We hire out 7-inch FPV quadcopters to film crews and flying schools, and hirers crash them every week.
We need a bare racing frame; our workshop fits its own motors, boards, camera and battery.

1. Volume is 5,000 frames a year. Aim for 35 dollars each ex works, with screws.
2. It carries four 7-inch propellers (178 mm discs), which turn about level with the battery. Discs stay at least 10 mm apart.
3. The battery rides on top: up to 0.7 kg, 150 mm long, 40 mm wide. The finished craft weighs 1.2 kg and each motor pulls 20 N.
4. At full thrust no motor may rise more than 2 mm, so that one stored flight tune suits every unit.
5. A 100 N knock at any motor, up, down or sideways, breaks nothing.
6. The bare frame weighs 140 g at most and fits a case pocket of 300 x 260 x 40 mm.
7. Motors take four M3 screws on a 16 or 19 mm circle. Boards use 30.5 mm (M3) and 20 mm (M2) squares, in a middle stack up to 20 mm high and again in a rear bay.
8. The camera is 19 mm square with M2 side screws and 7 mm of body ahead of them. It tilts from 0 to 45 degrees.
9. It carries a video antenna on a 1/4-36 SMA socket with an 8 mm hexagon, and a T-shaped receiver antenna in a 5.5 mm tube. In a tumble their holder gives rather than snaps.
10. After a crash that breaks one arm, our counter staff repair the frame within 15 minutes with one hex key, boards left in place. We want to stock few kinds of spares.
11. It works in wet grass and grit. No frame edge may cut a wire or strap.
12. The maker is a small machining and moulding shop. It takes sheet up to 500 x 400 mm, cuts inside corners no tighter than 0.8 mm radius, and is not yet released for carbon-fibre sheet. First sets may serve for fit checks only, if they never fly.

---

## What the loads come to

Four motors lift 80 N. The battery is 0.7 of 1.2 kg, so at full throttle it presses on the top with 80 × 0.7 / 1.2 = 47 N. Each arm is a cantilever with 20 N at its end, or 100 N in a knock. These two cases size the arms. The 140 g limit sizes nearly everything else.

## Keeping the discs off the battery

| Motor rectangle | Result | Verdict |
|---|---|---|
| 193 x 193 mm | At the battery's corners the discs come within 11 mm of the centre line; the battery needs 20 | Battery struck |
| 223 x 223 mm | Arms about 10 mm longer, so some 30% more flex | Clears by more, but pays in flex and still needs stops against a slipping battery |
| 223 across, 193 along | Discs 45 mm apart across and 15 mm along; 5 mm beside the battery's corners | Chosen |

The arms leave the body at 35 degrees to the cross axis and point straight at their motors.

The 5 mm last only while the battery stays centred: a strap alone can let it slip sideways in a crash, and a lithium pack cut by a propeller can burn. So four round stops stand on ears of the top plate, 0.5 mm beside the pack and 35.5 mm ahead of and behind its middle. They rise 5 mm, as the case pocket leaves only 6.

A pack that twists between them moves its corners 0.5 × 75 / 35.5 = 1.1 mm outward, which leaves √(90.4² + 21.5²) − 89 = 3.9 mm to the discs. If it slides lengthwise as well, 111.5 − 89 − 20 − 0.5 × 96.5 / 35.5 = 1.1 mm remain. The stops' hold in a crash, and what they do to the pack, are to be tested.

## Arms that can be replaced

A base plate with its arms in one piece needs no root joints. But one broken arm then scraps the base, and only two such plates fit side by side on a 500 x 400 mm sheet. Loose arms nest side by side and can be changed singly, so I bolt them on.

Each arm lies between a 2.5 mm bottom plate and a 2 mm clamp plate, on two M3 screws 12.4 mm apart. Both its faces are alike. Two arms lie turned over, and one part serves all four corners. The left and right feet stand 0.1 mm apart at the centre line, so an arm that swivels towards its own end of the craft meets its neighbour after about 2 mm at the motor. The other way only the screws hold it: the holes in arm and bottom plate together give 0.2 mm of play either way at each screw, so a motor can swing 0.4 × 117 / 12.4 = 3.8 mm.

## What the arm is made of

The shank is 13.4 mm wide where it leaves the clamp, 109 mm from the motor, and 11.3 mm at the neck.

| Arm | Rise at 20 N | Verdict |
|---|---|---|
| Phenolic laminate, 5 mm | about 8 mm | Too soft |
| Aluminium 7075, 5 mm | 0.9 mm | Adds about 50 g; frame over 140 g |
| Carbon-epoxy, 4 mm | 2.3 mm | Over 2 mm |
| Carbon-epoxy, 5 mm | 1.2 mm | Chosen |

- Rise: 20 × 109³ / (3 × 55,000 × 133) = 1.2 mm, with the section taken 12.8 mm wide, as most of the bending is near the root.
- Root stress at full thrust: 20 × 109 / (13.4 × 5² / 6) = 39 MPa.
- Root stress in a 100 N knock: 195 MPa, against 550 MPa for the sheet.
- Sideways knock: 100 × 117 / 12.4 = 940 N on each screw, or 63 MPa of bearing pressure in the arm.

This conflicts with the maker's limit. The flight stock is therefore 3K twill carbon-epoxy sheet, while the parts list carries the plates as phenolic laminate, which the shop can cut now. Phenolic sets prove the programs and the fits. They must not fly.

## The body between two plates

The plates stand 25 mm apart, for the 20 mm stack and the camera. Four 25 mm standoffs hold nose and tail. Over the arm roots, 5 mm of arm and 2 mm of clamp leave 18 mm for four short ones.

The top plate is 2.5 mm thick and cut to a truss. With 47 N in the middle of the 71 mm between short standoffs, and at least 11 mm of width left there with the chamfers allowed for, it sees (47 × 71 / 4) / (11 × 2.5² / 6) = 73 MPa. Its eight screw heads are sunk, so the battery lies flat.

Under nose and tail sit 2 mm guards. They take the scrapes at the plate's edge. With their own screw heads they also hold the arm screws' heads 2 mm off flat ground.

## Camera tilt without brackets

Two upright side plates stand 19.2 mm apart. The camera's M2 screws are the pivot and their friction holds the angle. The pivot sits 13 mm above the bottom plate, which leaves 12 mm below the top plate. The camera's corner swings on √(7² + 9.5²) = 11.8 mm. A slot runs forward and up from there for shorter cameras.

Each side plate drops a tab into the bottom plate and is trapped by two more in blind pockets above. It needs no screws of its own.

## Antennas on something soft

A rigid holder would snap, so one TPU piece grips the tail standoffs. A cup leaning 30 degrees takes the SMA socket and two prongs carry the receiver antenna. At 5,000 a year the price aim favours moulding: I estimate 1.4 dollars with its tool, against 4.5 for a powder print, still to be confirmed.

## Pieces, and what their processes ask

| Piece | Count | Material | Process and its demands |
|---|---|---|---|
| Arm | 4 | Carbon sheet, 5 mm* | Routed, fibres along the shank |
| Bottom plate | 1 | Carbon sheet, 2.5 mm* | Drilled and routed; slot corners relieved |
| Top plate | 1 | Carbon sheet, 2.5 mm* | Pocketed from below, countersunk from above; nut seats circled to size |
| Battery stop | 4 | Carbon sheet, 5 mm* | Routed beside the arms, countersunk |
| Clamp plate | 2 | Carbon sheet, 2 mm* | Routed; nut seats circled to size |
| Side plate | 2 | Carbon sheet, 2.5 mm* | Routed; reliefs beside the tabs |
| Front and rear guard | 1 each | Carbon sheet, 2 mm* | Routed |
| Short and long standoff | 4 each | Aluminium 6061-T6 | Turned, knurled, tapped |
| Antenna mount | 1 | TPU | Moulded; 1 degree draft, three slides |

*Listed as phenolic laminate until the shop is released for carbon.

Bought parts are eight M3 press nuts, twelve countersunk M3 x 8 screws, and four button screws each of M3 x 10, 12 and 14. All screws take a 2 mm key. They are plated against wet grass and go in with removable threadlocker.

## Wires

Motor leads run along the arms. Wires and straps would need sleeving at square carbon edges, so outlines, windows and slots are chamfered 0.3 mm on both faces, which costs cutting time. The screw slots of motors and camera stay square, as the heads bear on their rims. So do the board holes and the rims round sunk screw heads; no wire or strap runs through them. A short battery's lead passes a window in the top plate; a 150 mm pack covers it, so its lead leaves at the side, near the discs; a tie point to keep it out of them has still to be drawn. Three slots on each side of the nose take cable ties; under a 150 mm pack they stay empty, as a tie would lift it.

## Stacking it, and changing an arm

1. Guard screws and inner arm screws stand head down on a pallet.
2. Guards, bottom plate and long standoffs go on.
3. Arms follow, clocked by pins in their outer holes, then clamp plates with their nuts, then short standoffs.
4. The outer arm screws go in from below.
5. The top plate gets its nuts and battery stops on the bench. Antenna mount, side plates and top plate then close the frame.

To change an arm, unscrew its motor and leave the wires soldered: they lie on top of the arm, which nowhere closes round them. Then take out two screws from below, slide the arm out and fit the new one under the motor. The clamp plate stays on the other arm's screws.

## Check against the brief

| Need | Verdict |
|---|---|
| 1 Cost | Not costed: to be priced against the 35 dollars before release. One arm for four corners, flat plates and the moulded mount serve it |
| 2 Discs | 15 mm as drawn. Missed with all hole play taken up, 15 − 2 × 3.8 × cos 35° = 8.8 mm: arms and bottom plate need closer holes |
| 3 Battery | Strength met in carbon: 73 of 550 MPa in the top plate. Clearance: 5 mm beside the discs with the battery centred, 3.9 mm with it twisted against its stops, 1.1 mm if it slides lengthwise as well. An arm's 2 mm swing takes all of that last, so the pack needs an end stop, not in the model yet; the side stops' hold in a crash is to be tested |
| 4 Rise | Arm alone 1.2 mm; the give of the clamped root is to be tested |
| 5 Knock | Arm holds at 195 MPa; clamp, bottom plate and screws to be tested |
| 6 Mass, size | About 126 g as listed and 136 g in carbon of 1.55 g/cm³, to be weighed; size met at 267 x 232 x 39 mm |
| 7 Motors, boards | Met: both patterns, 25 mm clear height |
| 8 Camera | Clears the top plate by 0.2 mm, of which the M2 screws' play can take 0.1 mm; to be tested with a camera |
| 9 Antennas | Both fit; survival in a tumble to be tested |
| 10 Repair | One spare arm for four corners. Four screws at the motor and two at the root make six, and no wire is unsoldered. One 2 mm key turns them all, provided the workshop fits its motors with M3 button screws. The 15 minutes are to be tested, as is whether fingers can keep a threadlocked standoff from turning |
| 11 Edges, wet | Screws are plated and aluminium does not rust, but wet carbon speeds the corrosion of both: to be tested. Grit can pack the sockets underneath; try the key in them after use. Edges: outlines, windows and slots that a wire or strap can touch are chamfered 0.3 mm; board holes and the rims round sunk heads stay square, but no wire or strap runs through them. A chafe test must show that 0.3 mm is enough |
| 12 Maker | Sheet size and radii met. Carbon missed: no frame flies until the shop is released for it |

Other weak spots are the mount's necks, with under 0.8 mm of wall over the standoffs, and the 0.15 mm between side plates and nose standoffs. The tumble test must cover the necks, and a fit check with the thickest sheet the gap.

design.py (build123d, millimetres) builds the pieces and their assembly, and ends with product, the parts list, where each made piece names the folder of its shop programs. Its other words: bodies: what moves as one, the first standing still; joins: how the copies of a body hold; joints: a tree, each at 0 in the pose drawn; order: each copy with the way it comes from, and how far; show: about six seconds of the product at work; carries: the load of its use; yearly: how many are made in a year; spec: the ratings, loads, sizes and flows of such a product; tools: tool points with their payload.

FILE: design.py
"""7-inch FPV quadcopter frame, sold bare. The nose points to -y; +x is the craft's left side."""
import math

from build123d import *


# ---- Sheet and layers
CARBON_SHEET = "3K twill carbon-epoxy, T300 in 0/90 plies, 55 GPa and 550 MPa in bending at least"
# The shop lists no carbon, so the plates are booked as its nearest laminate; that proves programs and fits, but is a seventh as stiff and must not fly
CARBON = "phenolic laminate"
PLATE_T = 2.5  # top, bottom and side plates
GUARD_T = 2
ARM_T = 5
CLAMP_T = 2
EDGE = 0.3  # chamfer on both faces of every outline and window
CORNER_R = 0.8  # least inside radius
SHORT_L = 18
LONG_L = SHORT_L + ARM_T + CLAMP_T

# ---- Screws and nuts
M3, M3_CORE, M3_PITCH, M3_CLEAR, M2_CLEAR = 3, 2.5, 0.5, 3.2, 2.2
BUTTON_D, BUTTON_H, BUTTON_RIM, BUTTON_CROWN = 5.7, 1.65, 0.25, 2.4  # ISO 7380 M3 heads under the frame
SUNK_D, SUNK_H, SUNK_L = 5.5, 1.65, 8  # M3 socket screw with the small countersunk head of ISO 7721
SINK_D = 5.6  # its recess: a short bore, then the 90 degree cone
SINK_LAND = SUNK_H - (SINK_D - M3) / 2
KEY_AF, KEY_DEPTH = 2, 1.2
GUARD_SCREW_L, NUT_SCREW_L, POST_SCREW_L = 10, 12, 14
NUT_D, NUT_H, NUT_SHANK, NUT_SEAT = 5.56, 1.5, 1.53, 4.25  # KF2-M3 broaching nut for laminates
NUT_SHANK_D = 4.3  # its knurl is 4.68 over the crests and cuts its own grooves; drawn plain
LEAD_IN = 0.2  # at its seat
MOUTH_D = M3_CLEAR + 2 * EDGE  # lead-in where a plate drops over a screw

# ---- Heights of the undersides; the frame stands on its four guard screws
GUARD_Z = BUTTON_H
BOTTOM_Z = GUARD_Z + GUARD_T
DECK_Z = BOTTOM_Z + PLATE_T
CLAMP_Z = DECK_Z + ARM_T
POST_Z = CLAMP_Z + CLAMP_T
TOP_Z = DECK_Z + LONG_L

# ---- Hole pattern: (x, y) on the left side
MOTOR = (111.5, 96.5)
ARM_ANGLE = 35  # from the cross axis
POST = (10, 35.5)  # inner arm screw and short standoff
NUT = (18.5, 26.5)  # outer arm screw
BATTERY_W, STOP_PLAY, STOP_D = 40, 0.5, 10
STOP = (BATTERY_W / 2 + STOP_PLAY + STOP_D / 2, POST[1])  # battery stop, as thick as an arm
STOP_SINK = ARM_T + PLATE_T + NUT_H - SUNK_L  # its screw's head lies so deep that the thread fills the press nut
NOSE = (15.25, -69.3)
TAIL = (9.5, 86.3)
STACK_M3, STACK_M2 = 30.5, 20  # the two standard FPV board squares
BAY_Y = 61  # middle of the video transmitter's bay

# ---- Outlines are corners (x, y, radius); a half outline runs along the left side from nose to tail.
# Round the outer arm screw, arm and clamp plate are flush and stand 4.5 from its centre: the press nut asks 4.4
NUT_LOBE = [(5, 30.6, 4), (19.1, 20.5, 2), (22.8, 24.3, 3)]

# Arm: pad about the motor's axis with x outward; foot as it lies in the frame at the rear left
MOTOR_CIRCLES = (16, 19)  # standard M3 bolt circles of 22xx to 28xx motors
SHAFT_HOLE = 7.5
FOOT_GAP = 0.1  # between the left and right foot; they meet before an arm can swivel far
ARM_TIP = (27.4, 0, 2.5)
ARM_PAD = [(21.5, 6, 20), (10.6, 8.9, 2), (8.5, 11.3, 1.5), (3.6, 10.5, 2), (1.6, 8.3, 2), (-1.4, 8.3, 2), (-3.3, 10.5, 2), (-7.4, 11.3, 1.5), (-13.3, 5.65, 5)]
ARM_FOOT = [(20, 40.7, 3), (10.5, 40.7, 4), (4.5, 37.7, 3), (FOOT_GAP / 2, 37.4, 0.5), (FOOT_GAP / 2, 31.1, 0.5), *NUT_LOBE, (24, 27, 4)]
ARM_WINDOW = [(9.8, 0, 1.2), (13.4, 3.1, 1.5), (19.7, 1.1, 1.1)]

# Bottom plate
BOTTOM = [(0, -83.4, 20), (5, -82.8, 4), (7.1, -81.8, 1.5), (9.7, -85.3, 2), (17.5, -80, 14), (19.3, -68, 2), (15.8, -64.6, 3), (17, -40.5, 4),
          (23.6, -31.5, 4), (23.8, -24.4, 1.5), (19, -16.5, 4), (19, -11.5, 2), (17, -9.3, 2), (17, 9.3, 2), (19, 11.5, 2), (19, 16.5, 4),
          (23.8, 24.4, 1.5), (23.6, 31.5, 4), (18.4, 39, 3), (18.4, 47.3, 2.5), (12.4, 53, 3), (11.7, 69, 2), (19.1, 75.3, 2), (17, 79.8, 2.5),
          (13.5, 81.5, 2), (12.9, 89.3, 3), (8, 91.7, 2), (3.5, 88.7, 4), (0, 88.2, 10)]
BOTTOM_SIDE_WINDOWS = [
    [(1.3, -78.3, 1), (4.6, -78, 1.5), (9.3, -68.9, 0.8), (1.6, -69.8, 1)],
    [(1.7, -66.7, 1), (10.2, -62.7, 1.2), (10.9, -50.5, 0.8), (2.1, -57, 1.5)],
    [(1.7, -50.7, 0.8), (9.4, -45.7, 1), (4.3, -38.3, 1), (1.8, -39.8, 1)],
    [(1.3, 41, 0.8), (5, 43, 1.5), (6.6, 57.3, 1), (1.8, 55.8, 1)],
    [(1.8, 58.7, 0.8), (6.3, 60.3, 1), (5.6, 68.7, 1), (2, 67.3, 1)]]
BOTTOM_FAN_WINDOW = [(1.4, 11.3, 1.5), (4.6, 9, 1.2), (9.8, 19.5, 1.5), (5.6, 23.8, 1.5), (3, 22.2, 1.5)]  # under the stack, four times
BOTTOM_MIDDLE_WINDOWS = [
    [(0, -8.3, 1.5), (3, -6, 1.5), (3, 6, 1.5), (0, 8.3, 1.5)],
    [(0, 69.2, 3), (5.6, 71.5, 1.5), (4.5, 82.3, 1.5), (0, 83.5, 4)]]
STRAP_X, STRAP_L, STRAP_W = 6.2, 9, 2

# Top plate; its four ears carry the battery stops
TOP = [(0, -69.5, 0), (8.3, -69.5, 8.2), (9.3, -78.3, 0.8), (12.6, -78.3, 3), (19, -73.4, 9), (20.1, -66, 1.5), (15, -61.7, 3), (15, -40.3, 3),
       (30.2, -40.3, 4), (30.2, -30.7, 4), (13.3, -30.7, 2), (13.3, -6, 5), (13.9, -3.5, 5), (13.9, 4.5, 5), (13.3, 7, 5), (13.3, 30.7, 2),
       (30.2, 30.7, 4), (30.2, 40.3, 4), (15.5, 40.3, 2), (12.4, 44.3, 3), (10, 70.5, 2), (15.4, 77.7, 1.5), (13.1, 90.9, 2), (8, 93.4, 1), (6.4, 93.2, 0.6), (4.8, 84.7, 1.5), (0, 81.8, 2)]
TOP_SIDE_WINDOW = [(6.6, -68.6, 0.8), (8.2, -59.5, 1), (6.3, -56.9, 0.8), (1.8, -61.3, 1), (3, -65.7, 1)]
TOP_CROSS_WINDOW = [(0, -44, 0), (7.8, -44, 0.9), (7.7, -41.9, 0.9), (0, -38.8, 2)]
TOP_LEAD_WINDOW = [(0, 38.7, 1.5), (6.4, 43, 1.5), (4, 65, 1.5), (0, 66.8, 2)]  # passes the battery lead
TRUSS_Y = 0.5  # the truss is four mirror images about this line and the spine
TRUSS = [
    [(1.4, 1.4, 0.8), (10.3, 1.4, 0.8), (1.4, 12, 0.8)],
    [(9.4, 5.7, 0.8), (9.4, 24.3, 0.8), (1.7, 14.8, 0.8)],
    [(1.4, 17.6, 0.8), (9.9, 28.1, 0.8), (1.4, 36, 0.8)]]
TIE_X, TIE_Y, TIE_PITCH, TIE_COUNT, TIE_L, TIE_W, TIE_ANGLE = 11, -59.7, 6, 3, 3.6, 1.8, 30
AERIAL_Y, AERIAL_D = 75, 7.5  # passes an SMA socket
FLANGE_X, FLANGE_L, FLANGE_W = 6, 2.8, 2.1  # M2 slots of a two-hole SMA flange

# Clamp plate, as it lies at the rear
CLAMP = [(0, 31.2, 20), *NUT_LOBE, (23.2, 28, 3), (24.6, 31, 1), (18.6, 38.9, 1), (14.2, 38.6, 3), (11.8, 40, 3),
         (7.6, 39.6, 3), (5, 37.1, 4), (0, 36.4, 10)]

# Guards
FRONT_GUARD = [(0, -84.8, 20), (4.8, -84.2, 4), (6.8, -83.3, 1.5), (9.5, -87, 2.2), (18.6, -81, 15), (20.2, -67.8, 2), (16, -63.6, 2), (11.8, -63.6, 1.5),
               (11, -69, 4), (5.5, -78.8, 2), (0, -79.1, 10)]
REAR_GUARD = [(0, 84.2, 5), (5.2, 82.9, 2), (6.2, 79.5, 1.2), (11.5, 79.5, 2), (14.5, 82, 2), (13.9, 90, 3), (8.1, 92.8, 2), (3.3, 89.7, 4), (0, 89.2, 10)]

# Side plate: (y, height over the deck, radius); its top edge dips under the tie slots
CAMERA_GAP = 19.2  # takes a 19 mm micro camera
SIDE_X = (CAMERA_GAP + PLATE_T) / 2
FOOT_TAB = (-80, -74.7)  # drops into a slot of the bottom plate
FOOT_TAB_H = PLATE_T - 0.2
TAB_PLAY = 0.1  # along the slots and pockets
TOP_TABS = [(-66.5, -63), (-44, -41.2)]  # in blind pockets of the top plate, clear of its countersinks
TOP_TAB_H, POCKET_DEPTH = 1.2, 1.4
SLOT_W = PLATE_T + 0.2  # slots and pockets take the thickest sheet; along, a pocket's round corners meet the tab's chamfers
TAB_R = 0.5  # lead-in at the tabs' ends
HORN_Y = -78.6
HEEL_Y = -69.5  # behind the centre of mass, so the plate stands until the top plate traps it
DIP_H = LONG_L - 1.7
SIDE = [(HORN_Y, LONG_L, 0), (HORN_Y, LONG_L + 3, 0.5), (-85.6, 22.8, 16), (-88.8, 15.5, 0.8), (-78.4, 9.6, 0.8), (-80.4, 3.4, 2), (-83, 1, 0.8), (-83, 0, 0),
        (HEEL_Y, 0, 0), (HEEL_Y, 1.5, 1), (-73.4, 5.2, 2), (-68.3, 17.3, 2.5), (-45.3, 20.1, 1.5), (TOP_TABS[1][1], LONG_L - 0.5, 1), (TOP_TABS[1][1], LONG_L, 0),
        (-46.6, LONG_L, 0), (-47.6, DIP_H, 1), (TOP_TABS[0][1], DIP_H, 1), (TOP_TABS[0][1], LONG_L, 0)]
PIVOT = (-73.6, 13)  # the camera's M2 screw: here its corners swing under the top plate from 0 to 45 degrees
PIVOT_TRAVEL, PIVOT_ANGLE = 3.6, -28  # the slot runs forward and up from there, for shorter cameras

# ---- Standoffs
KNURL_D, WAIST_D, END_CHAMFER = 6, 4.6, 0.3
LONG_KNURL, SHORT_KNURL = 6, 4.5  # length of the diamond knurl at each end
KNURL_TEETH, KNURL_RISE, KNURL_DEPTH = 14, 0.9, 0.15  # diamonds in a ring, the most from ring to ring, and their depth
KNURL_ROOT_D = KNURL_D - 2 * KNURL_DEPTH
WAIST_TAPER = 1.2
THREAD_DEPTH = 7

# ---- Tail mount, one piece of TPU 95A; heights over the deck, y from the tail standoffs
DRAFT = 1  # moulded, not printed, so the walls lean from the parting
SLOPE = math.tan(math.radians(DRAFT))
PARTING_Y = -1.5  # the cup's mouth lies in it
PARTING = Plane.XZ.offset(-PARTING_Y)
SLEEVE_AF = 9.6  # octagons
NECK_AF = 7.4
SLEEVE = [(0, SLEEVE_AF), (6.6, SLEEVE_AF), (10, NECK_AF), (17, NECK_AF), (20, SLEEVE_AF), (LONG_L, SLEEVE_AF)]  # (height, across flats)
GRIP_D = KNURL_D - 0.15  # one bore all through: it grips the knurls and goes on with about 60 N
GRIP_LEAD = 0.5  # lead-in underneath
BRIDGE_T, BRIDGE_H = 4.8, 6
LEAD_W, LEAD_H, LEAD_R, LEAD_Z = 5, 3.4, 0.5, 2.9  # window for the receiver's lead
PRONG_W, PRONG_L, PRONG_SPLAY = 5.4, 32.2, 4.5
PRONG = [(0, 0.3), (PRONG_L, 0.9), (PRONG_L - 0.1, 3.8), (31.3, 6.5), (18.9, 9), (16.6, 6), (0, 6.3)]
PRONG_PLANE = Plane.YZ.rotated((0, 0, -PRONG_SPLAY)).offset(-PRONG_W / 2)  # its inner face, from the left sleeve's axis
PRONG_HOLES = [(22.2, 4.4, 5.6), (28.7, 3.6, 2.6)]  # (y, height, diameter): T aerial and its tie
CUP_ANGLE = 30
CUP_AXIS_H = 16.3  # where the cup's axis crosses the standoffs' plane
CUP_W, CUP_H, CUP_BEVEL, CUP_WALL = 12.4, 14.2, 3.4, 1.6
CUP_END = 11.4
HOOD_W = 10.2  # the part that rises between the top plate's forks
SMA_D, SMA_ROOM, SMA_WALL = 6.5, 8.1, 3  # 1/4-36 SMA bulkhead socket; the side walls hold its 8 mm hexagon
CUP_PLANE = Plane((0, 0, CUP_AXIS_H), x_dir=(-1, 0, 0), z_dir=(0, math.cos(math.radians(CUP_ANGLE)), math.sin(math.radians(CUP_ANGLE))))


def pair(place):
    """A place on the left side and its twin on the right."""
    return [place, (-place[0], place[1])]


def four(place):
    """A place at the rear left and its three mirror images."""
    return pair(place) + pair((place[0], -place[1]))


def whole(half):
    """The corners of a half outline, and back along the other side."""
    return half + [(-x, y, r) for x, y, r in reversed(half) if x]


def from_below(places):
    """Places on a plate's underside, for holes that start there."""
    return [Location((x, y, 0), (180, 0, 0)) for x, y in places]


def on_arm(x, y):
    """A place of the frame in the coordinates of the rear left arm."""
    spot = Vector(x - MOTOR[0], y - MOTOR[1]).rotate(Axis.Z, -ARM_ANGLE)
    return spot.X, spot.Y


def contour(corners):
    """A face inside corners (x, y, radius): straight lines, and an arc in each corner."""
    spots = [Vector(x, y) for x, y, _ in corners]
    with BuildSketch() as sketch:
        with BuildLine():
            turns = []
            for k, (_, _, radius) in enumerate(corners):
                back, ahead = (spots[k - 1] - spots[k]).normalized(), (spots[(k + 1) % len(spots)] - spots[k]).normalized()
                leg = radius / math.tan(math.radians(back.get_angle(ahead)) / 2)
                turns.append((spots[k] + back * leg, spots[k] + ahead * leg))
                if radius:
                    TangentArc(*turns[-1], tangent=-back)
            for k, (start, _) in enumerate(turns):
                Line(turns[k - 1][1], start)
        make_face()
    return sketch.sketch


def rims(builder):
    """The edges of both faces of a plate."""
    faces = builder.faces().sort_by(Axis.Z)
    return faces[0].edges() + faces[-1].edges()


def make_arm():
    with BuildPart() as arm:
        with BuildSketch():
            foot = [(*on_arm(x, y), r) for x, y, r in ARM_FOOT]
            add(contour([ARM_TIP, *ARM_PAD, *foot, *[(x, -y, r) for x, y, r in reversed(ARM_PAD)]]))
            Circle(SHAFT_HOLE / 2, mode=Mode.SUBTRACT)
            add(contour(ARM_WINDOW + [(x, -y, r) for x, y, r in reversed(ARM_WINDOW) if y]), mode=Mode.SUBTRACT)
        extrude(amount=ARM_T)
        chamfer(rims(arm), EDGE)
        with BuildSketch():  # the motor's screw slots stay square, as the heads bear on their rims
            with PolarLocations(sum(MOTOR_CIRCLES) / 4, 4, start_angle=45):
                SlotCenterToCenter((MOTOR_CIRCLES[1] - MOTOR_CIRCLES[0]) / 2, M3_CLEAR)
        extrude(amount=ARM_T, mode=Mode.SUBTRACT)
        screws = [on_arm(*POST), on_arm(*NUT)]
        with Locations(*from_below(screws), *[(x, y, ARM_T) for x, y in screws]):
            CounterSinkHole(M3_CLEAR / 2, MOUTH_D / 2, counter_sink_angle=90)
    return arm.part


def make_bottom_plate():
    with BuildPart() as plate:
        with BuildSketch():
            add(contour(whole(BOTTOM)))
            # slots for the side plates' tabs, with relieved corners and chamfered mouths
            length = FOOT_TAB[1] - FOOT_TAB[0] + TAB_PLAY
            with Locations(*pair((SIDE_X, sum(FOOT_TAB) / 2))):
                Rectangle(SLOT_W, length, mode=Mode.SUBTRACT)
                with GridLocations(SLOT_W, length - 2 * CORNER_R, 2, 2):
                    Circle(CORNER_R, mode=Mode.SUBTRACT)
        extrude(amount=PLATE_T)
        with BuildSketch():
            add(contour(BOTTOM_FAN_WINDOW))
            mirror(about=Plane.XZ)
            for window in BOTTOM_SIDE_WINDOWS:
                add(contour(window))
            with Locations((STRAP_X, 0)):
                SlotOverall(STRAP_L, STRAP_W, rotation=90)
            mirror(about=Plane.YZ)
            for window in BOTTOM_MIDDLE_WINDOWS:
                add(contour(whole(window)))
        extrude(amount=PLATE_T, mode=Mode.SUBTRACT)
        chamfer(rims(plate), EDGE)
        with Locations(*from_below(four(POST) + four(NUT) + pair(NOSE) + pair(TAIL))):
            CounterSinkHole(M3_CLEAR / 2, MOUTH_D / 2, counter_sink_angle=90)
        with Locations((0, 0), (0, BAY_Y)):
            with GridLocations(STACK_M3, STACK_M3, 2, 2):
                Hole(M3_CLEAR / 2)
            with GridLocations(STACK_M2, STACK_M2, 2, 2):
                Hole(M2_CLEAR / 2)
    return plate.part


def make_top_plate():
    with BuildPart() as plate:
        with BuildSketch():
            add(contour(whole(TOP)))
            add(contour(whole(TOP_LEAD_WINDOW)), mode=Mode.SUBTRACT)
        extrude(amount=PLATE_T)
        with BuildSketch():
            with Locations((0, TRUSS_Y)):
                for window in TRUSS:
                    add(contour(window))
            mirror(about=Plane.XZ.offset(-TRUSS_Y))
            add(contour(TOP_SIDE_WINDOW))
            with Locations(*[(TIE_X, TIE_Y + k * TIE_PITCH) for k in range(TIE_COUNT)]):
                SlotOverall(TIE_L, TIE_W, rotation=-TIE_ANGLE)
            with Locations((FLANGE_X, AERIAL_Y)):
                SlotOverall(FLANGE_L, FLANGE_W, rotation=90)
            mirror(about=Plane.YZ)
            add(contour(whole(TOP_CROSS_WINDOW)))
            with Locations((0, AERIAL_Y)):
                Circle(AERIAL_D / 2)
        extrude(amount=PLATE_T, mode=Mode.SUBTRACT)
        chamfer(rims(plate), EDGE)
        with BuildSketch():  # pockets for the side plates' tabs, with a lead-in
            for front, rear in TOP_TABS:
                with Locations(*pair((SIDE_X, (front + rear) / 2))):
                    RectangleRounded(SLOT_W, rear - front + 2 * EDGE + TAB_PLAY, CORNER_R)
        extrude(amount=POCKET_DEPTH, mode=Mode.SUBTRACT)
        chamfer(plate.edges(Select.LAST).group_by(Axis.Z)[0], EDGE)
        with Locations(*from_below(four(STOP))):  # seats of the battery stops' nuts
            CounterSinkHole(NUT_SEAT / 2, NUT_SEAT / 2 + LEAD_IN, counter_sink_angle=90)
        with Locations(Plane.XY.offset(PLATE_T - SINK_LAND)):
            with Locations(*four(POST), *pair(NOSE), *pair(TAIL)):
                CounterSinkHole(M3_CLEAR / 2, SINK_D / 2, counter_sink_angle=90)
                Cylinder(SINK_D / 2, SINK_LAND, align=(Align.CENTER, Align.CENTER, Align.MIN), mode=Mode.SUBTRACT)
    return plate.part


def make_clamp_plate():
    with BuildPart() as plate:
        with BuildSketch():
            add(contour(whole(CLAMP)))
        extrude(amount=CLAMP_T)
        chamfer(rims(plate), EDGE)
        with Locations(*from_below(pair(POST))):
            CounterSinkHole(M3_CLEAR / 2, MOUTH_D / 2, counter_sink_angle=90)
        with Locations(Plane.XY.offset(CLAMP_T)):
            with Locations(*pair(NUT)):
                CounterSinkHole(NUT_SEAT / 2, NUT_SEAT / 2 + LEAD_IN, counter_sink_angle=90)
    return plate.part


def make_battery_stop():
    with BuildPart() as stop:
        Cylinder(STOP_D / 2, ARM_T, align=(Align.CENTER, Align.CENTER, Align.MIN))
        chamfer(rims(stop), EDGE)
        with Locations((0, 0, ARM_T - STOP_SINK - SINK_LAND)):
            CounterSinkHole(M3_CLEAR / 2, SINK_D / 2, counter_sink_angle=90)
            Cylinder(SINK_D / 2, STOP_SINK + SINK_LAND, align=(Align.CENTER, Align.CENTER, Align.MIN), mode=Mode.SUBTRACT)
    return stop.part


def guard(half, screw):
    with BuildPart() as plate:
        with BuildSketch():
            add(contour(whole(half)))
        extrude(amount=GUARD_T)
        chamfer(rims(plate), EDGE)
        with Locations(*from_below(pair(screw))):
            CounterSinkHole(M3_CLEAR / 2, MOUTH_D / 2, counter_sink_angle=90)
    return plate.part


def make_front_guard():
    return guard(FRONT_GUARD, NOSE)


def make_rear_guard():
    return guard(REAR_GUARD, TAIL)


def make_side_plate():
    with BuildPart() as plate:
        with BuildSketch():
            add(contour(SIDE))
            for (front, rear), root, tip in [(FOOT_TAB, 0, -FOOT_TAB_H), *[(tab, LONG_L, LONG_L + TOP_TAB_H) for tab in TOP_TABS]]:
                add(contour([(front, root, 0), (front, tip, TAB_R), (rear, tip, TAB_R), (rear, root, 0)]))
            # reliefs let the shoulders seat beside the tabs and the horn
            reliefs = [(FOOT_TAB[0] - CORNER_R, 0), (FOOT_TAB[1] + CORNER_R, 0), (HORN_Y + CORNER_R, LONG_L)]
            with Locations(*reliefs, *[(front - CORNER_R, LONG_L) for front, _ in TOP_TABS]):
                Circle(CORNER_R, mode=Mode.SUBTRACT)
        extrude(amount=PLATE_T)
        chamfer(rims(plate), EDGE)
        with BuildSketch():
            with Locations(Vector(PIVOT) - Vector(PIVOT_TRAVEL / 2, 0).rotate(Axis.Z, PIVOT_ANGLE)):
                SlotCenterToCenter(PIVOT_TRAVEL, M2_CLEAR, rotation=PIVOT_ANGLE)
        extrude(amount=PLATE_T, mode=Mode.SUBTRACT)
    return plate.part


def diamond(rise):
    """One dent of the knurl, on the collar's +x side."""
    with BuildPart() as dent:
        for radius, size in ((KNURL_D / 2 + 0.01, 0.85), (KNURL_ROOT_D / 2, 0.3)):
            across, along = size * math.pi * KNURL_D / KNURL_TEETH / 2, size * rise
            with BuildSketch(Plane.YZ.offset(radius)):
                Polygon((across, 0), (0, along), (-across, 0), (0, -along), align=None)
        loft(ruled=True)
    return dent.part


def standoff(length, knurl):
    """Waisted, with a diamond knurl and an M3 thread at each end."""
    with BuildPart() as post:
        with BuildSketch(Plane.XZ):
            lower = [(KNURL_D / 2 - END_CHAMFER, 0), (KNURL_D / 2, END_CHAMFER), (KNURL_D / 2, knurl), (WAIST_D / 2, knurl + WAIST_TAPER)]
            Polygon((0, 0), *lower, *[(r, length - z) for r, z in reversed(lower)], (0, length), align=None)
        revolve(axis=Axis.Z)
        Hole(M3_CORE / 2)
        with Locations(Plane.XY.offset(length), Plane.XY.rotated((180, 0, 0))):
            CounterSinkHole(M3 / 2, M3 / 2 + END_CHAMFER, THREAD_DEPTH, counter_sink_angle=90)
        count = math.ceil((knurl - END_CHAMFER) / KNURL_RISE)
        rise = (knurl - END_CHAMFER) / count
        rings = [(END_CHAMFER + k * rise, k * 180 / KNURL_TEETH) for k in range(1, count)]
        with Locations(*[Location((0, 0, z), turn) for height, turn in rings for z in (height, length - height)]):
            with PolarLocations(0, KNURL_TEETH):
                add(diamond(rise), mode=Mode.SUBTRACT)
    return post.part


def make_long_standoff():
    return standoff(LONG_L, LONG_KNURL)


def make_short_standoff():
    return standoff(SHORT_L, SHORT_KNURL)


def sleeve():
    """An octagonal sleeve with a waist, as long as its standoff."""
    with BuildPart() as body:
        for height, flats in SLEEVE:
            with BuildSketch(Plane.XY.offset(height)):
                RegularPolygon(flats / 2, 8, major_radius=False, rotation=22.5)
        loft(ruled=True)
    return body.part


def bore():
    """The room in a sleeve."""
    with BuildPart() as room:
        with BuildSketch(Plane.XZ):
            Polygon((0, 0), (GRIP_D / 2 + GRIP_LEAD, 0), (GRIP_D / 2, GRIP_LEAD), (GRIP_D / 2, LONG_L), (0, LONG_L), align=None)
        revolve(axis=Axis.Z)
    return room.part


def drafted(width, height, ahead, behind):
    """A block on the deck that narrows by the draft, so far ahead of the parting and so far behind it."""
    with BuildPart() as block:
        for reach in (ahead, -behind):
            if reach:
                with BuildSketch(PARTING):
                    Rectangle(width, height, align=(Align.CENTER, Align.MIN))
                extrude(amount=reach, taper=DRAFT)
    return block.part


def prong():
    """The left prong from its sleeve's axis: splayed, and narrowing outward by the draft."""
    with BuildPart() as body:
        with BuildSketch(PRONG_PLANE):
            Polygon(*PRONG, align=None)
        extrude(amount=PRONG_W, taper=DRAFT)
        with BuildSketch(Plane.YZ):
            for y, height, d in PRONG_HOLES:
                with Locations((y, height)):
                    Circle(d / 2)
        extrude(amount=2 * PRONG_W, both=True, mode=Mode.SUBTRACT)
    return body.part


def keel(inset, top=2 * CUP_H):
    """The cup's section across its axis, a flat between two bevels, so far inside the outer faces."""
    flat, low = CUP_W / 2 - CUP_BEVEL - inset * math.tan(math.radians(22.5)), inset - CUP_H / 2
    return contour(whole([(flat, low, 0), (CUP_W, low + CUP_W - flat, 0), (CUP_W, top, 0)]))


def cup(width, height, top):
    """The leaning body between the sleeves, still solid: so wide, and cut off at a height or so far above its axis."""
    with BuildPart() as body:
        with BuildSketch(CUP_PLANE.offset(CUP_END)):
            add(keel(0, top))
        extrude(amount=-2 * CUP_END)
        add(drafted(width, height, 0, 2 * CUP_END), mode=Mode.INTERSECT)
    return body.part


def cup_room():
    """The cup's hollow, open above and in front, from its end wall to the parting."""
    with BuildPart() as room:
        with BuildSketch(CUP_PLANE.offset(CUP_END - SMA_WALL)):
            add(keel(CUP_WALL))
        extrude(amount=-2 * CUP_END)
        add(drafted(SMA_ROOM + 2 * (CUP_END - PARTING_Y) * SLOPE, 2 * LONG_L, 0, 2 * CUP_END), mode=Mode.INTERSECT)
    return room.part


def lead_window():
    """The opening in the bridge, widening both ways from the parting."""
    with BuildPart() as room:
        for reach in (BRIDGE_T, -BRIDGE_T):
            with BuildSketch(PARTING):
                with Locations((0, LEAD_Z)):
                    RectangleRounded(LEAD_W, LEAD_H, LEAD_R)
            extrude(amount=reach, taper=-DRAFT)
    return room.part


def make_antenna_mount():
    with BuildPart() as mount:
        with Locations(*pair((TAIL[0], 0))):
            add(sleeve())
        add(drafted(4 * TAIL[0], LONG_L, SLEEVE_AF, SLEEVE_AF), mode=Mode.INTERSECT)
        with Locations((TAIL[0], 0)):
            add(prong())
        mirror(about=Plane.YZ)
        add(drafted(2 * TAIL[0], BRIDGE_H, BRIDGE_T / 2 + PARTING_Y, BRIDGE_T / 2 - PARTING_Y))
        add(lead_window(), mode=Mode.SUBTRACT)
        with Locations((0, 0, BRIDGE_H - 1)):  # web from the bridge to the cup
            add(drafted(2 * TAIL[0], CUP_AXIS_H - BRIDGE_H, 0, CUP_WALL))
        add(cup(CUP_W, LONG_L, 2 * CUP_H))
        add(cup(HOOD_W, 2 * LONG_L, CUP_H / 2))  # the end wall rises between the forks of the top plate
        add(cup_room(), mode=Mode.SUBTRACT)
        with Locations(CUP_PLANE.offset(CUP_END)):
            Hole(SMA_D / 2, SMA_WALL)
        with Locations(*pair((TAIL[0], 0))):
            add(bore(), mode=Mode.SUBTRACT)
    return mount.part


def make_top_screw():
    with BuildPart() as screw:
        with BuildSketch(Plane.XZ):
            head = [(0, 0), (SUNK_D / 2, 0), (SUNK_D / 2, (SUNK_D - M3) / 2 - SUNK_H), (M3 / 2, -SUNK_H)]
            Polygon(*head, (M3 / 2, END_CHAMFER - SUNK_L), (M3 / 2 - END_CHAMFER, -SUNK_L), (0, -SUNK_L), align=None)
        revolve(axis=Axis.Z)
        with BuildSketch():
            RegularPolygon(KEY_AF / 2, 6, major_radius=False)
        extrude(amount=-KEY_DEPTH, mode=Mode.SUBTRACT)
    return screw.part


def button_screw(length):
    with BuildPart() as screw:
        with BuildSketch(Plane.XZ):
            with BuildLine():
                crown, rim = (BUTTON_CROWN / 2, BUTTON_H), (BUTTON_D / 2, BUTTON_RIM)
                Polyline(crown, (0, BUTTON_H), (0, -length), (M3 / 2 - END_CHAMFER, -length), (M3 / 2, END_CHAMFER - length), (M3 / 2, 0), (BUTTON_D / 2, 0), rim)
                RadiusArc(crown, rim, BUTTON_D * 0.6)
            make_face()
        revolve(axis=Axis.Z)
        with BuildSketch(Plane.XY.offset(BUTTON_H)):
            RegularPolygon(KEY_AF / 2, 6, major_radius=False)
        extrude(amount=-KEY_DEPTH, mode=Mode.SUBTRACT)
    return screw.part


def make_guard_screw():
    return button_screw(GUARD_SCREW_L)


def make_nut_screw():
    return button_screw(NUT_SCREW_L)


def make_post_screw():
    return button_screw(POST_SCREW_L)


def make_press_nut():
    with BuildPart() as nut:
        Cylinder(NUT_D / 2, NUT_H, align=(Align.CENTER, Align.CENTER, Align.MIN))
        chamfer(nut.edges().sort_by(Axis.Z)[-1], LEAD_IN)
        Cylinder(NUT_SHANK_D / 2, NUT_SHANK, align=(Align.CENTER, Align.CENTER, Align.MAX))
        Hole(M3 / 2)
    return nut.part


if __name__ == "__main__":
    arm, clamp, side, stop = make_arm(), make_clamp_plate(), make_side_plate(), make_battery_stop()
    long_post, short_post, nut = make_long_standoff(), make_short_standoff(), make_press_nut()
    top_screw, guard_screw, nut_screw, post_screw = make_top_screw(), make_guard_screw(), make_nut_screw(), make_post_screw()
    ends = pair(NOSE) + pair(TAIL)
    upward = (180, 0, 0)
    seat = Location((*MOTOR, 0), (0, 0, ARM_ANGLE))
    # one arm serves all four corners: two are turned over
    corners = [Location((0, 0, DECK_Z)), Location((0, 0, CLAMP_Z), (0, 180, 0)), Location((0, 0, CLAMP_Z), (180, 0, 0)), Location((0, 0, DECK_Z), (0, 0, 180))]
    assembly = Compound(children=[
        Location((0, 0, BOTTOM_Z)) * make_bottom_plate(),  # Bottom plate-1
        *[corner * seat * arm for corner in corners],  # Arm
        *[Location((0, 0, CLAMP_Z), (0, 0, turn)) * clamp for turn in (0, 180)],  # Clamp plate
        *[place * nut for place in [Location((x, y, POST_Z)) for x, y in four(NUT)] + [Location((x, y, TOP_Z), upward) for x, y in four(STOP)]],  # Press nut
        *[Location((x, y, BOTTOM_Z), upward) * nut_screw for x, y in four(NUT)],  # Nut screw
        *[Location((x, y, BOTTOM_Z), upward) * post_screw for x, y in four(POST)],  # Post screw
        *[Location((x, y, POST_Z)) * short_post for x, y in four(POST)],  # Short standoff
        Location((0, 0, GUARD_Z)) * make_front_guard(),  # Front guard-1
        Location((0, 0, GUARD_Z)) * make_rear_guard(),  # Rear guard-1
        *[Location((x, y, GUARD_Z), upward) * guard_screw for x, y in ends],  # Guard screw
        *[Location((x, y, DECK_Z)) * long_post for x, y in ends],  # Long standoff
        Location((0, TAIL[1], DECK_Z)) * make_antenna_mount(),  # Antenna mount-1
        *[Location((x - PLATE_T / 2, 0, DECK_Z), (90, 90, 0)) * side for x in (SIDE_X, -SIDE_X)],  # Side plate
        Location((0, 0, TOP_Z)) * make_top_plate(),  # Top plate-1
        *[Location((x, y, TOP_Z + PLATE_T)) * stop for x, y in four(STOP)],  # Battery stop
        *[Location((x, y, TOP_Z + PLATE_T + rise)) * top_screw for places, rise in ((four(POST) + ends, 0), (four(STOP), ARM_T - STOP_SINK)) for x, y in places],  # Top screw
    ])


def copies(name, count):
    return [f"{name}-{k + 1}" for k in range(count)]


def end_threads(length):
    return [{"male": False, "d": M3, "pitch": M3_PITCH, "from": [0, 0, a], "to": [0, 0, b]} for a, b in ((0, THREAD_DEPTH), (length, length - THREAD_DEPTH))]


ABOVE, BELOW = [0, 0, 1], [0, 0, -1]
SPAN = 266
BATTERY_KG, CRAFT_KG = 0.7, 1.2  # six-cell pack on the top plate, and the finished craft
THRUST = 20  # newtons from one 2807 motor with a 7-inch propeller
WEAVE, BLACK = "#58585b plastic", "#1b1b1d plastic"

product = {
    "name": "7-inch FPV quadcopter frame",
    "yearly": 5000,
    "pieces": {
        "Bottom plate": {"folder": "bottom_plate", "material": CARBON, "stock": CARBON_SHEET, "finish": WEAVE},
        "Arm": {"folder": "arm", "material": CARBON, "stock": CARBON_SHEET, "finish": WEAVE},
        "Clamp plate": {"folder": "clamp_plate", "material": CARBON, "stock": CARBON_SHEET, "finish": WEAVE},
        "Front guard": {"folder": "front_guard", "material": CARBON, "stock": CARBON_SHEET, "finish": WEAVE},
        "Rear guard": {"folder": "rear_guard", "material": CARBON, "stock": CARBON_SHEET, "finish": WEAVE},
        "Side plate": {"folder": "side_plate", "material": CARBON, "stock": CARBON_SHEET, "finish": BLACK},
        "Top plate": {"folder": "top_plate", "material": CARBON, "stock": CARBON_SHEET, "finish": WEAVE},
        "Battery stop": {"folder": "battery_stop", "material": CARBON, "stock": CARBON_SHEET, "finish": WEAVE},
        "Short standoff": {"folder": "short_standoff", "material": "aluminium 6061-T6", "finish": "aluminium", "threads": end_threads(SHORT_L)},
        "Long standoff": {"folder": "long_standoff", "material": "aluminium 6061-T6", "finish": "aluminium", "threads": end_threads(LONG_L)},
        "Antenna mount": {"folder": "antenna_mount", "material": "TPU", "finish": BLACK},
        "Press nut": {"bought": "broaching press nut KF2-M3, knurled shank", "material": "steel", "finish": "zinc steel", "grams": 0.3,
                      "threads": [{"male": False, "d": M3, "pitch": M3_PITCH, "from": [0, 0, NUT_H], "to": [0, 0, -NUT_SHANK]}]},
        # Every screw goes in with removable threadlocker, against the motors' shaking; no join names it
        "Nut screw": {"bought": f"ISO7380 M3x{NUT_SCREW_L}", "finish": "zinc steel"},
        "Post screw": {"bought": f"ISO7380 M3x{POST_SCREW_L}", "finish": "zinc steel"},
        "Guard screw": {"bought": f"ISO7380 M3x{GUARD_SCREW_L}", "finish": "zinc steel"},
        "Top screw": {"bought": f"countersunk socket screw M3 x {SUNK_L}, small head {SUNK_D}", "material": "steel", "finish": "zinc steel", "grams": 0.5,
                      "threads": [{"male": True, "d": M3, "pitch": M3_PITCH, "from": [0, 0, -SUNK_H], "to": [0, 0, -SUNK_L]}]},
    },
    "bodies": {"frame": ["Bottom plate-1"]},
    "joins": [[f"Press nut-{k + 1}", f"Clamp plate-{k // 2 + 1}", "press"] for k in range(4)]
             + [[name, "Top plate-1", "press"] for name in copies("Press nut", 8)[4:]]
             + [["Antenna mount-1", f"Long standoff-{k}", "press"] for k in (3, 4)],
    "joints": [],
    # The frame is stacked from above on a pallet. Eight hex bits in it hold the post and guard screws head down, as the pilots of every plate;
    # four 3 mm pins stand in for the nut screws and clock the arms, and a rest lies under each motor pad.
    # Once the standoffs are tight the frame is lifted off, and the nut screws go into the pins' holes.
    "order": [
        {"put": copies("Guard screw", 4) + copies("Post screw", 4)},
        {"put": ["Front guard-1", "Rear guard-1"], "from": ABOVE, "travel": 20},
        {"put": ["Bottom plate-1"], "from": ABOVE, "travel": 20},
        {"put": copies("Long standoff", 4), "from": ABOVE, "travel": 20},
        *[{"put": [name], "from": ABOVE, "travel": 20} for name in copies("Arm", 4)],
        {"group": "rear clamp", "steps": [{"put": ["Clamp plate-1"]}, {"put": ["Press nut-1", "Press nut-2"], "from": ABOVE, "travel": 10}]},
        {"put": ["@rear clamp"], "from": ABOVE, "travel": 20},
        {"group": "front clamp", "steps": [{"put": ["Clamp plate-2"]}, {"put": ["Press nut-3", "Press nut-4"], "from": ABOVE, "travel": 10}]},
        {"put": ["@front clamp"], "from": ABOVE, "travel": 20},
        {"put": copies("Short standoff", 4), "from": ABOVE, "travel": 20},
        {"put": copies("Nut screw", 4), "from": BELOW, "travel": 20},
        {"put": ["Antenna mount-1"], "from": ABOVE, "travel": 35},
        {"put": copies("Side plate", 2), "from": ABOVE, "travel": 35},
        {"group": "top", "steps": [{"put": ["Top plate-1"]}, {"put": copies("Press nut", 8)[4:], "from": BELOW, "travel": 10},
                                   {"put": copies("Battery stop", 4), "from": ABOVE, "travel": 10}, {"put": copies("Top screw", 12)[8:], "from": ABOVE, "travel": 15}]},
        {"put": ["@top"], "from": ABOVE, "travel": 20},
        {"put": copies("Top screw", 8), "from": ABOVE, "travel": 15},
    ],
    "show": [{"move": {}, "seconds": 6}],
    "tools": [{"on": "Top plate-1", "at": [0, 0, TOP_Z + PLATE_T], "payload_kg": BATTERY_KG}],
    "carries": [{"on": ["Top plate-1"], "newtons": round(4 * THRUST * BATTERY_KG / CRAFT_KG)}],  # the battery at full throttle
    "spec": {"size": [SPAN, None, None], "grams": 126,
             "mates": [["Bottom plate-1", f"holes {STACK_M3}"], ["Bottom plate-1", f"holes {STACK_M2}"]],
             "loads": [{"on": f"Arm-{k + 1}", "newtons": THRUST, "way": ABOVE, "at": [x, y, CLAMP_Z]} for k, (x, y) in enumerate(four(MOTOR))]},
}
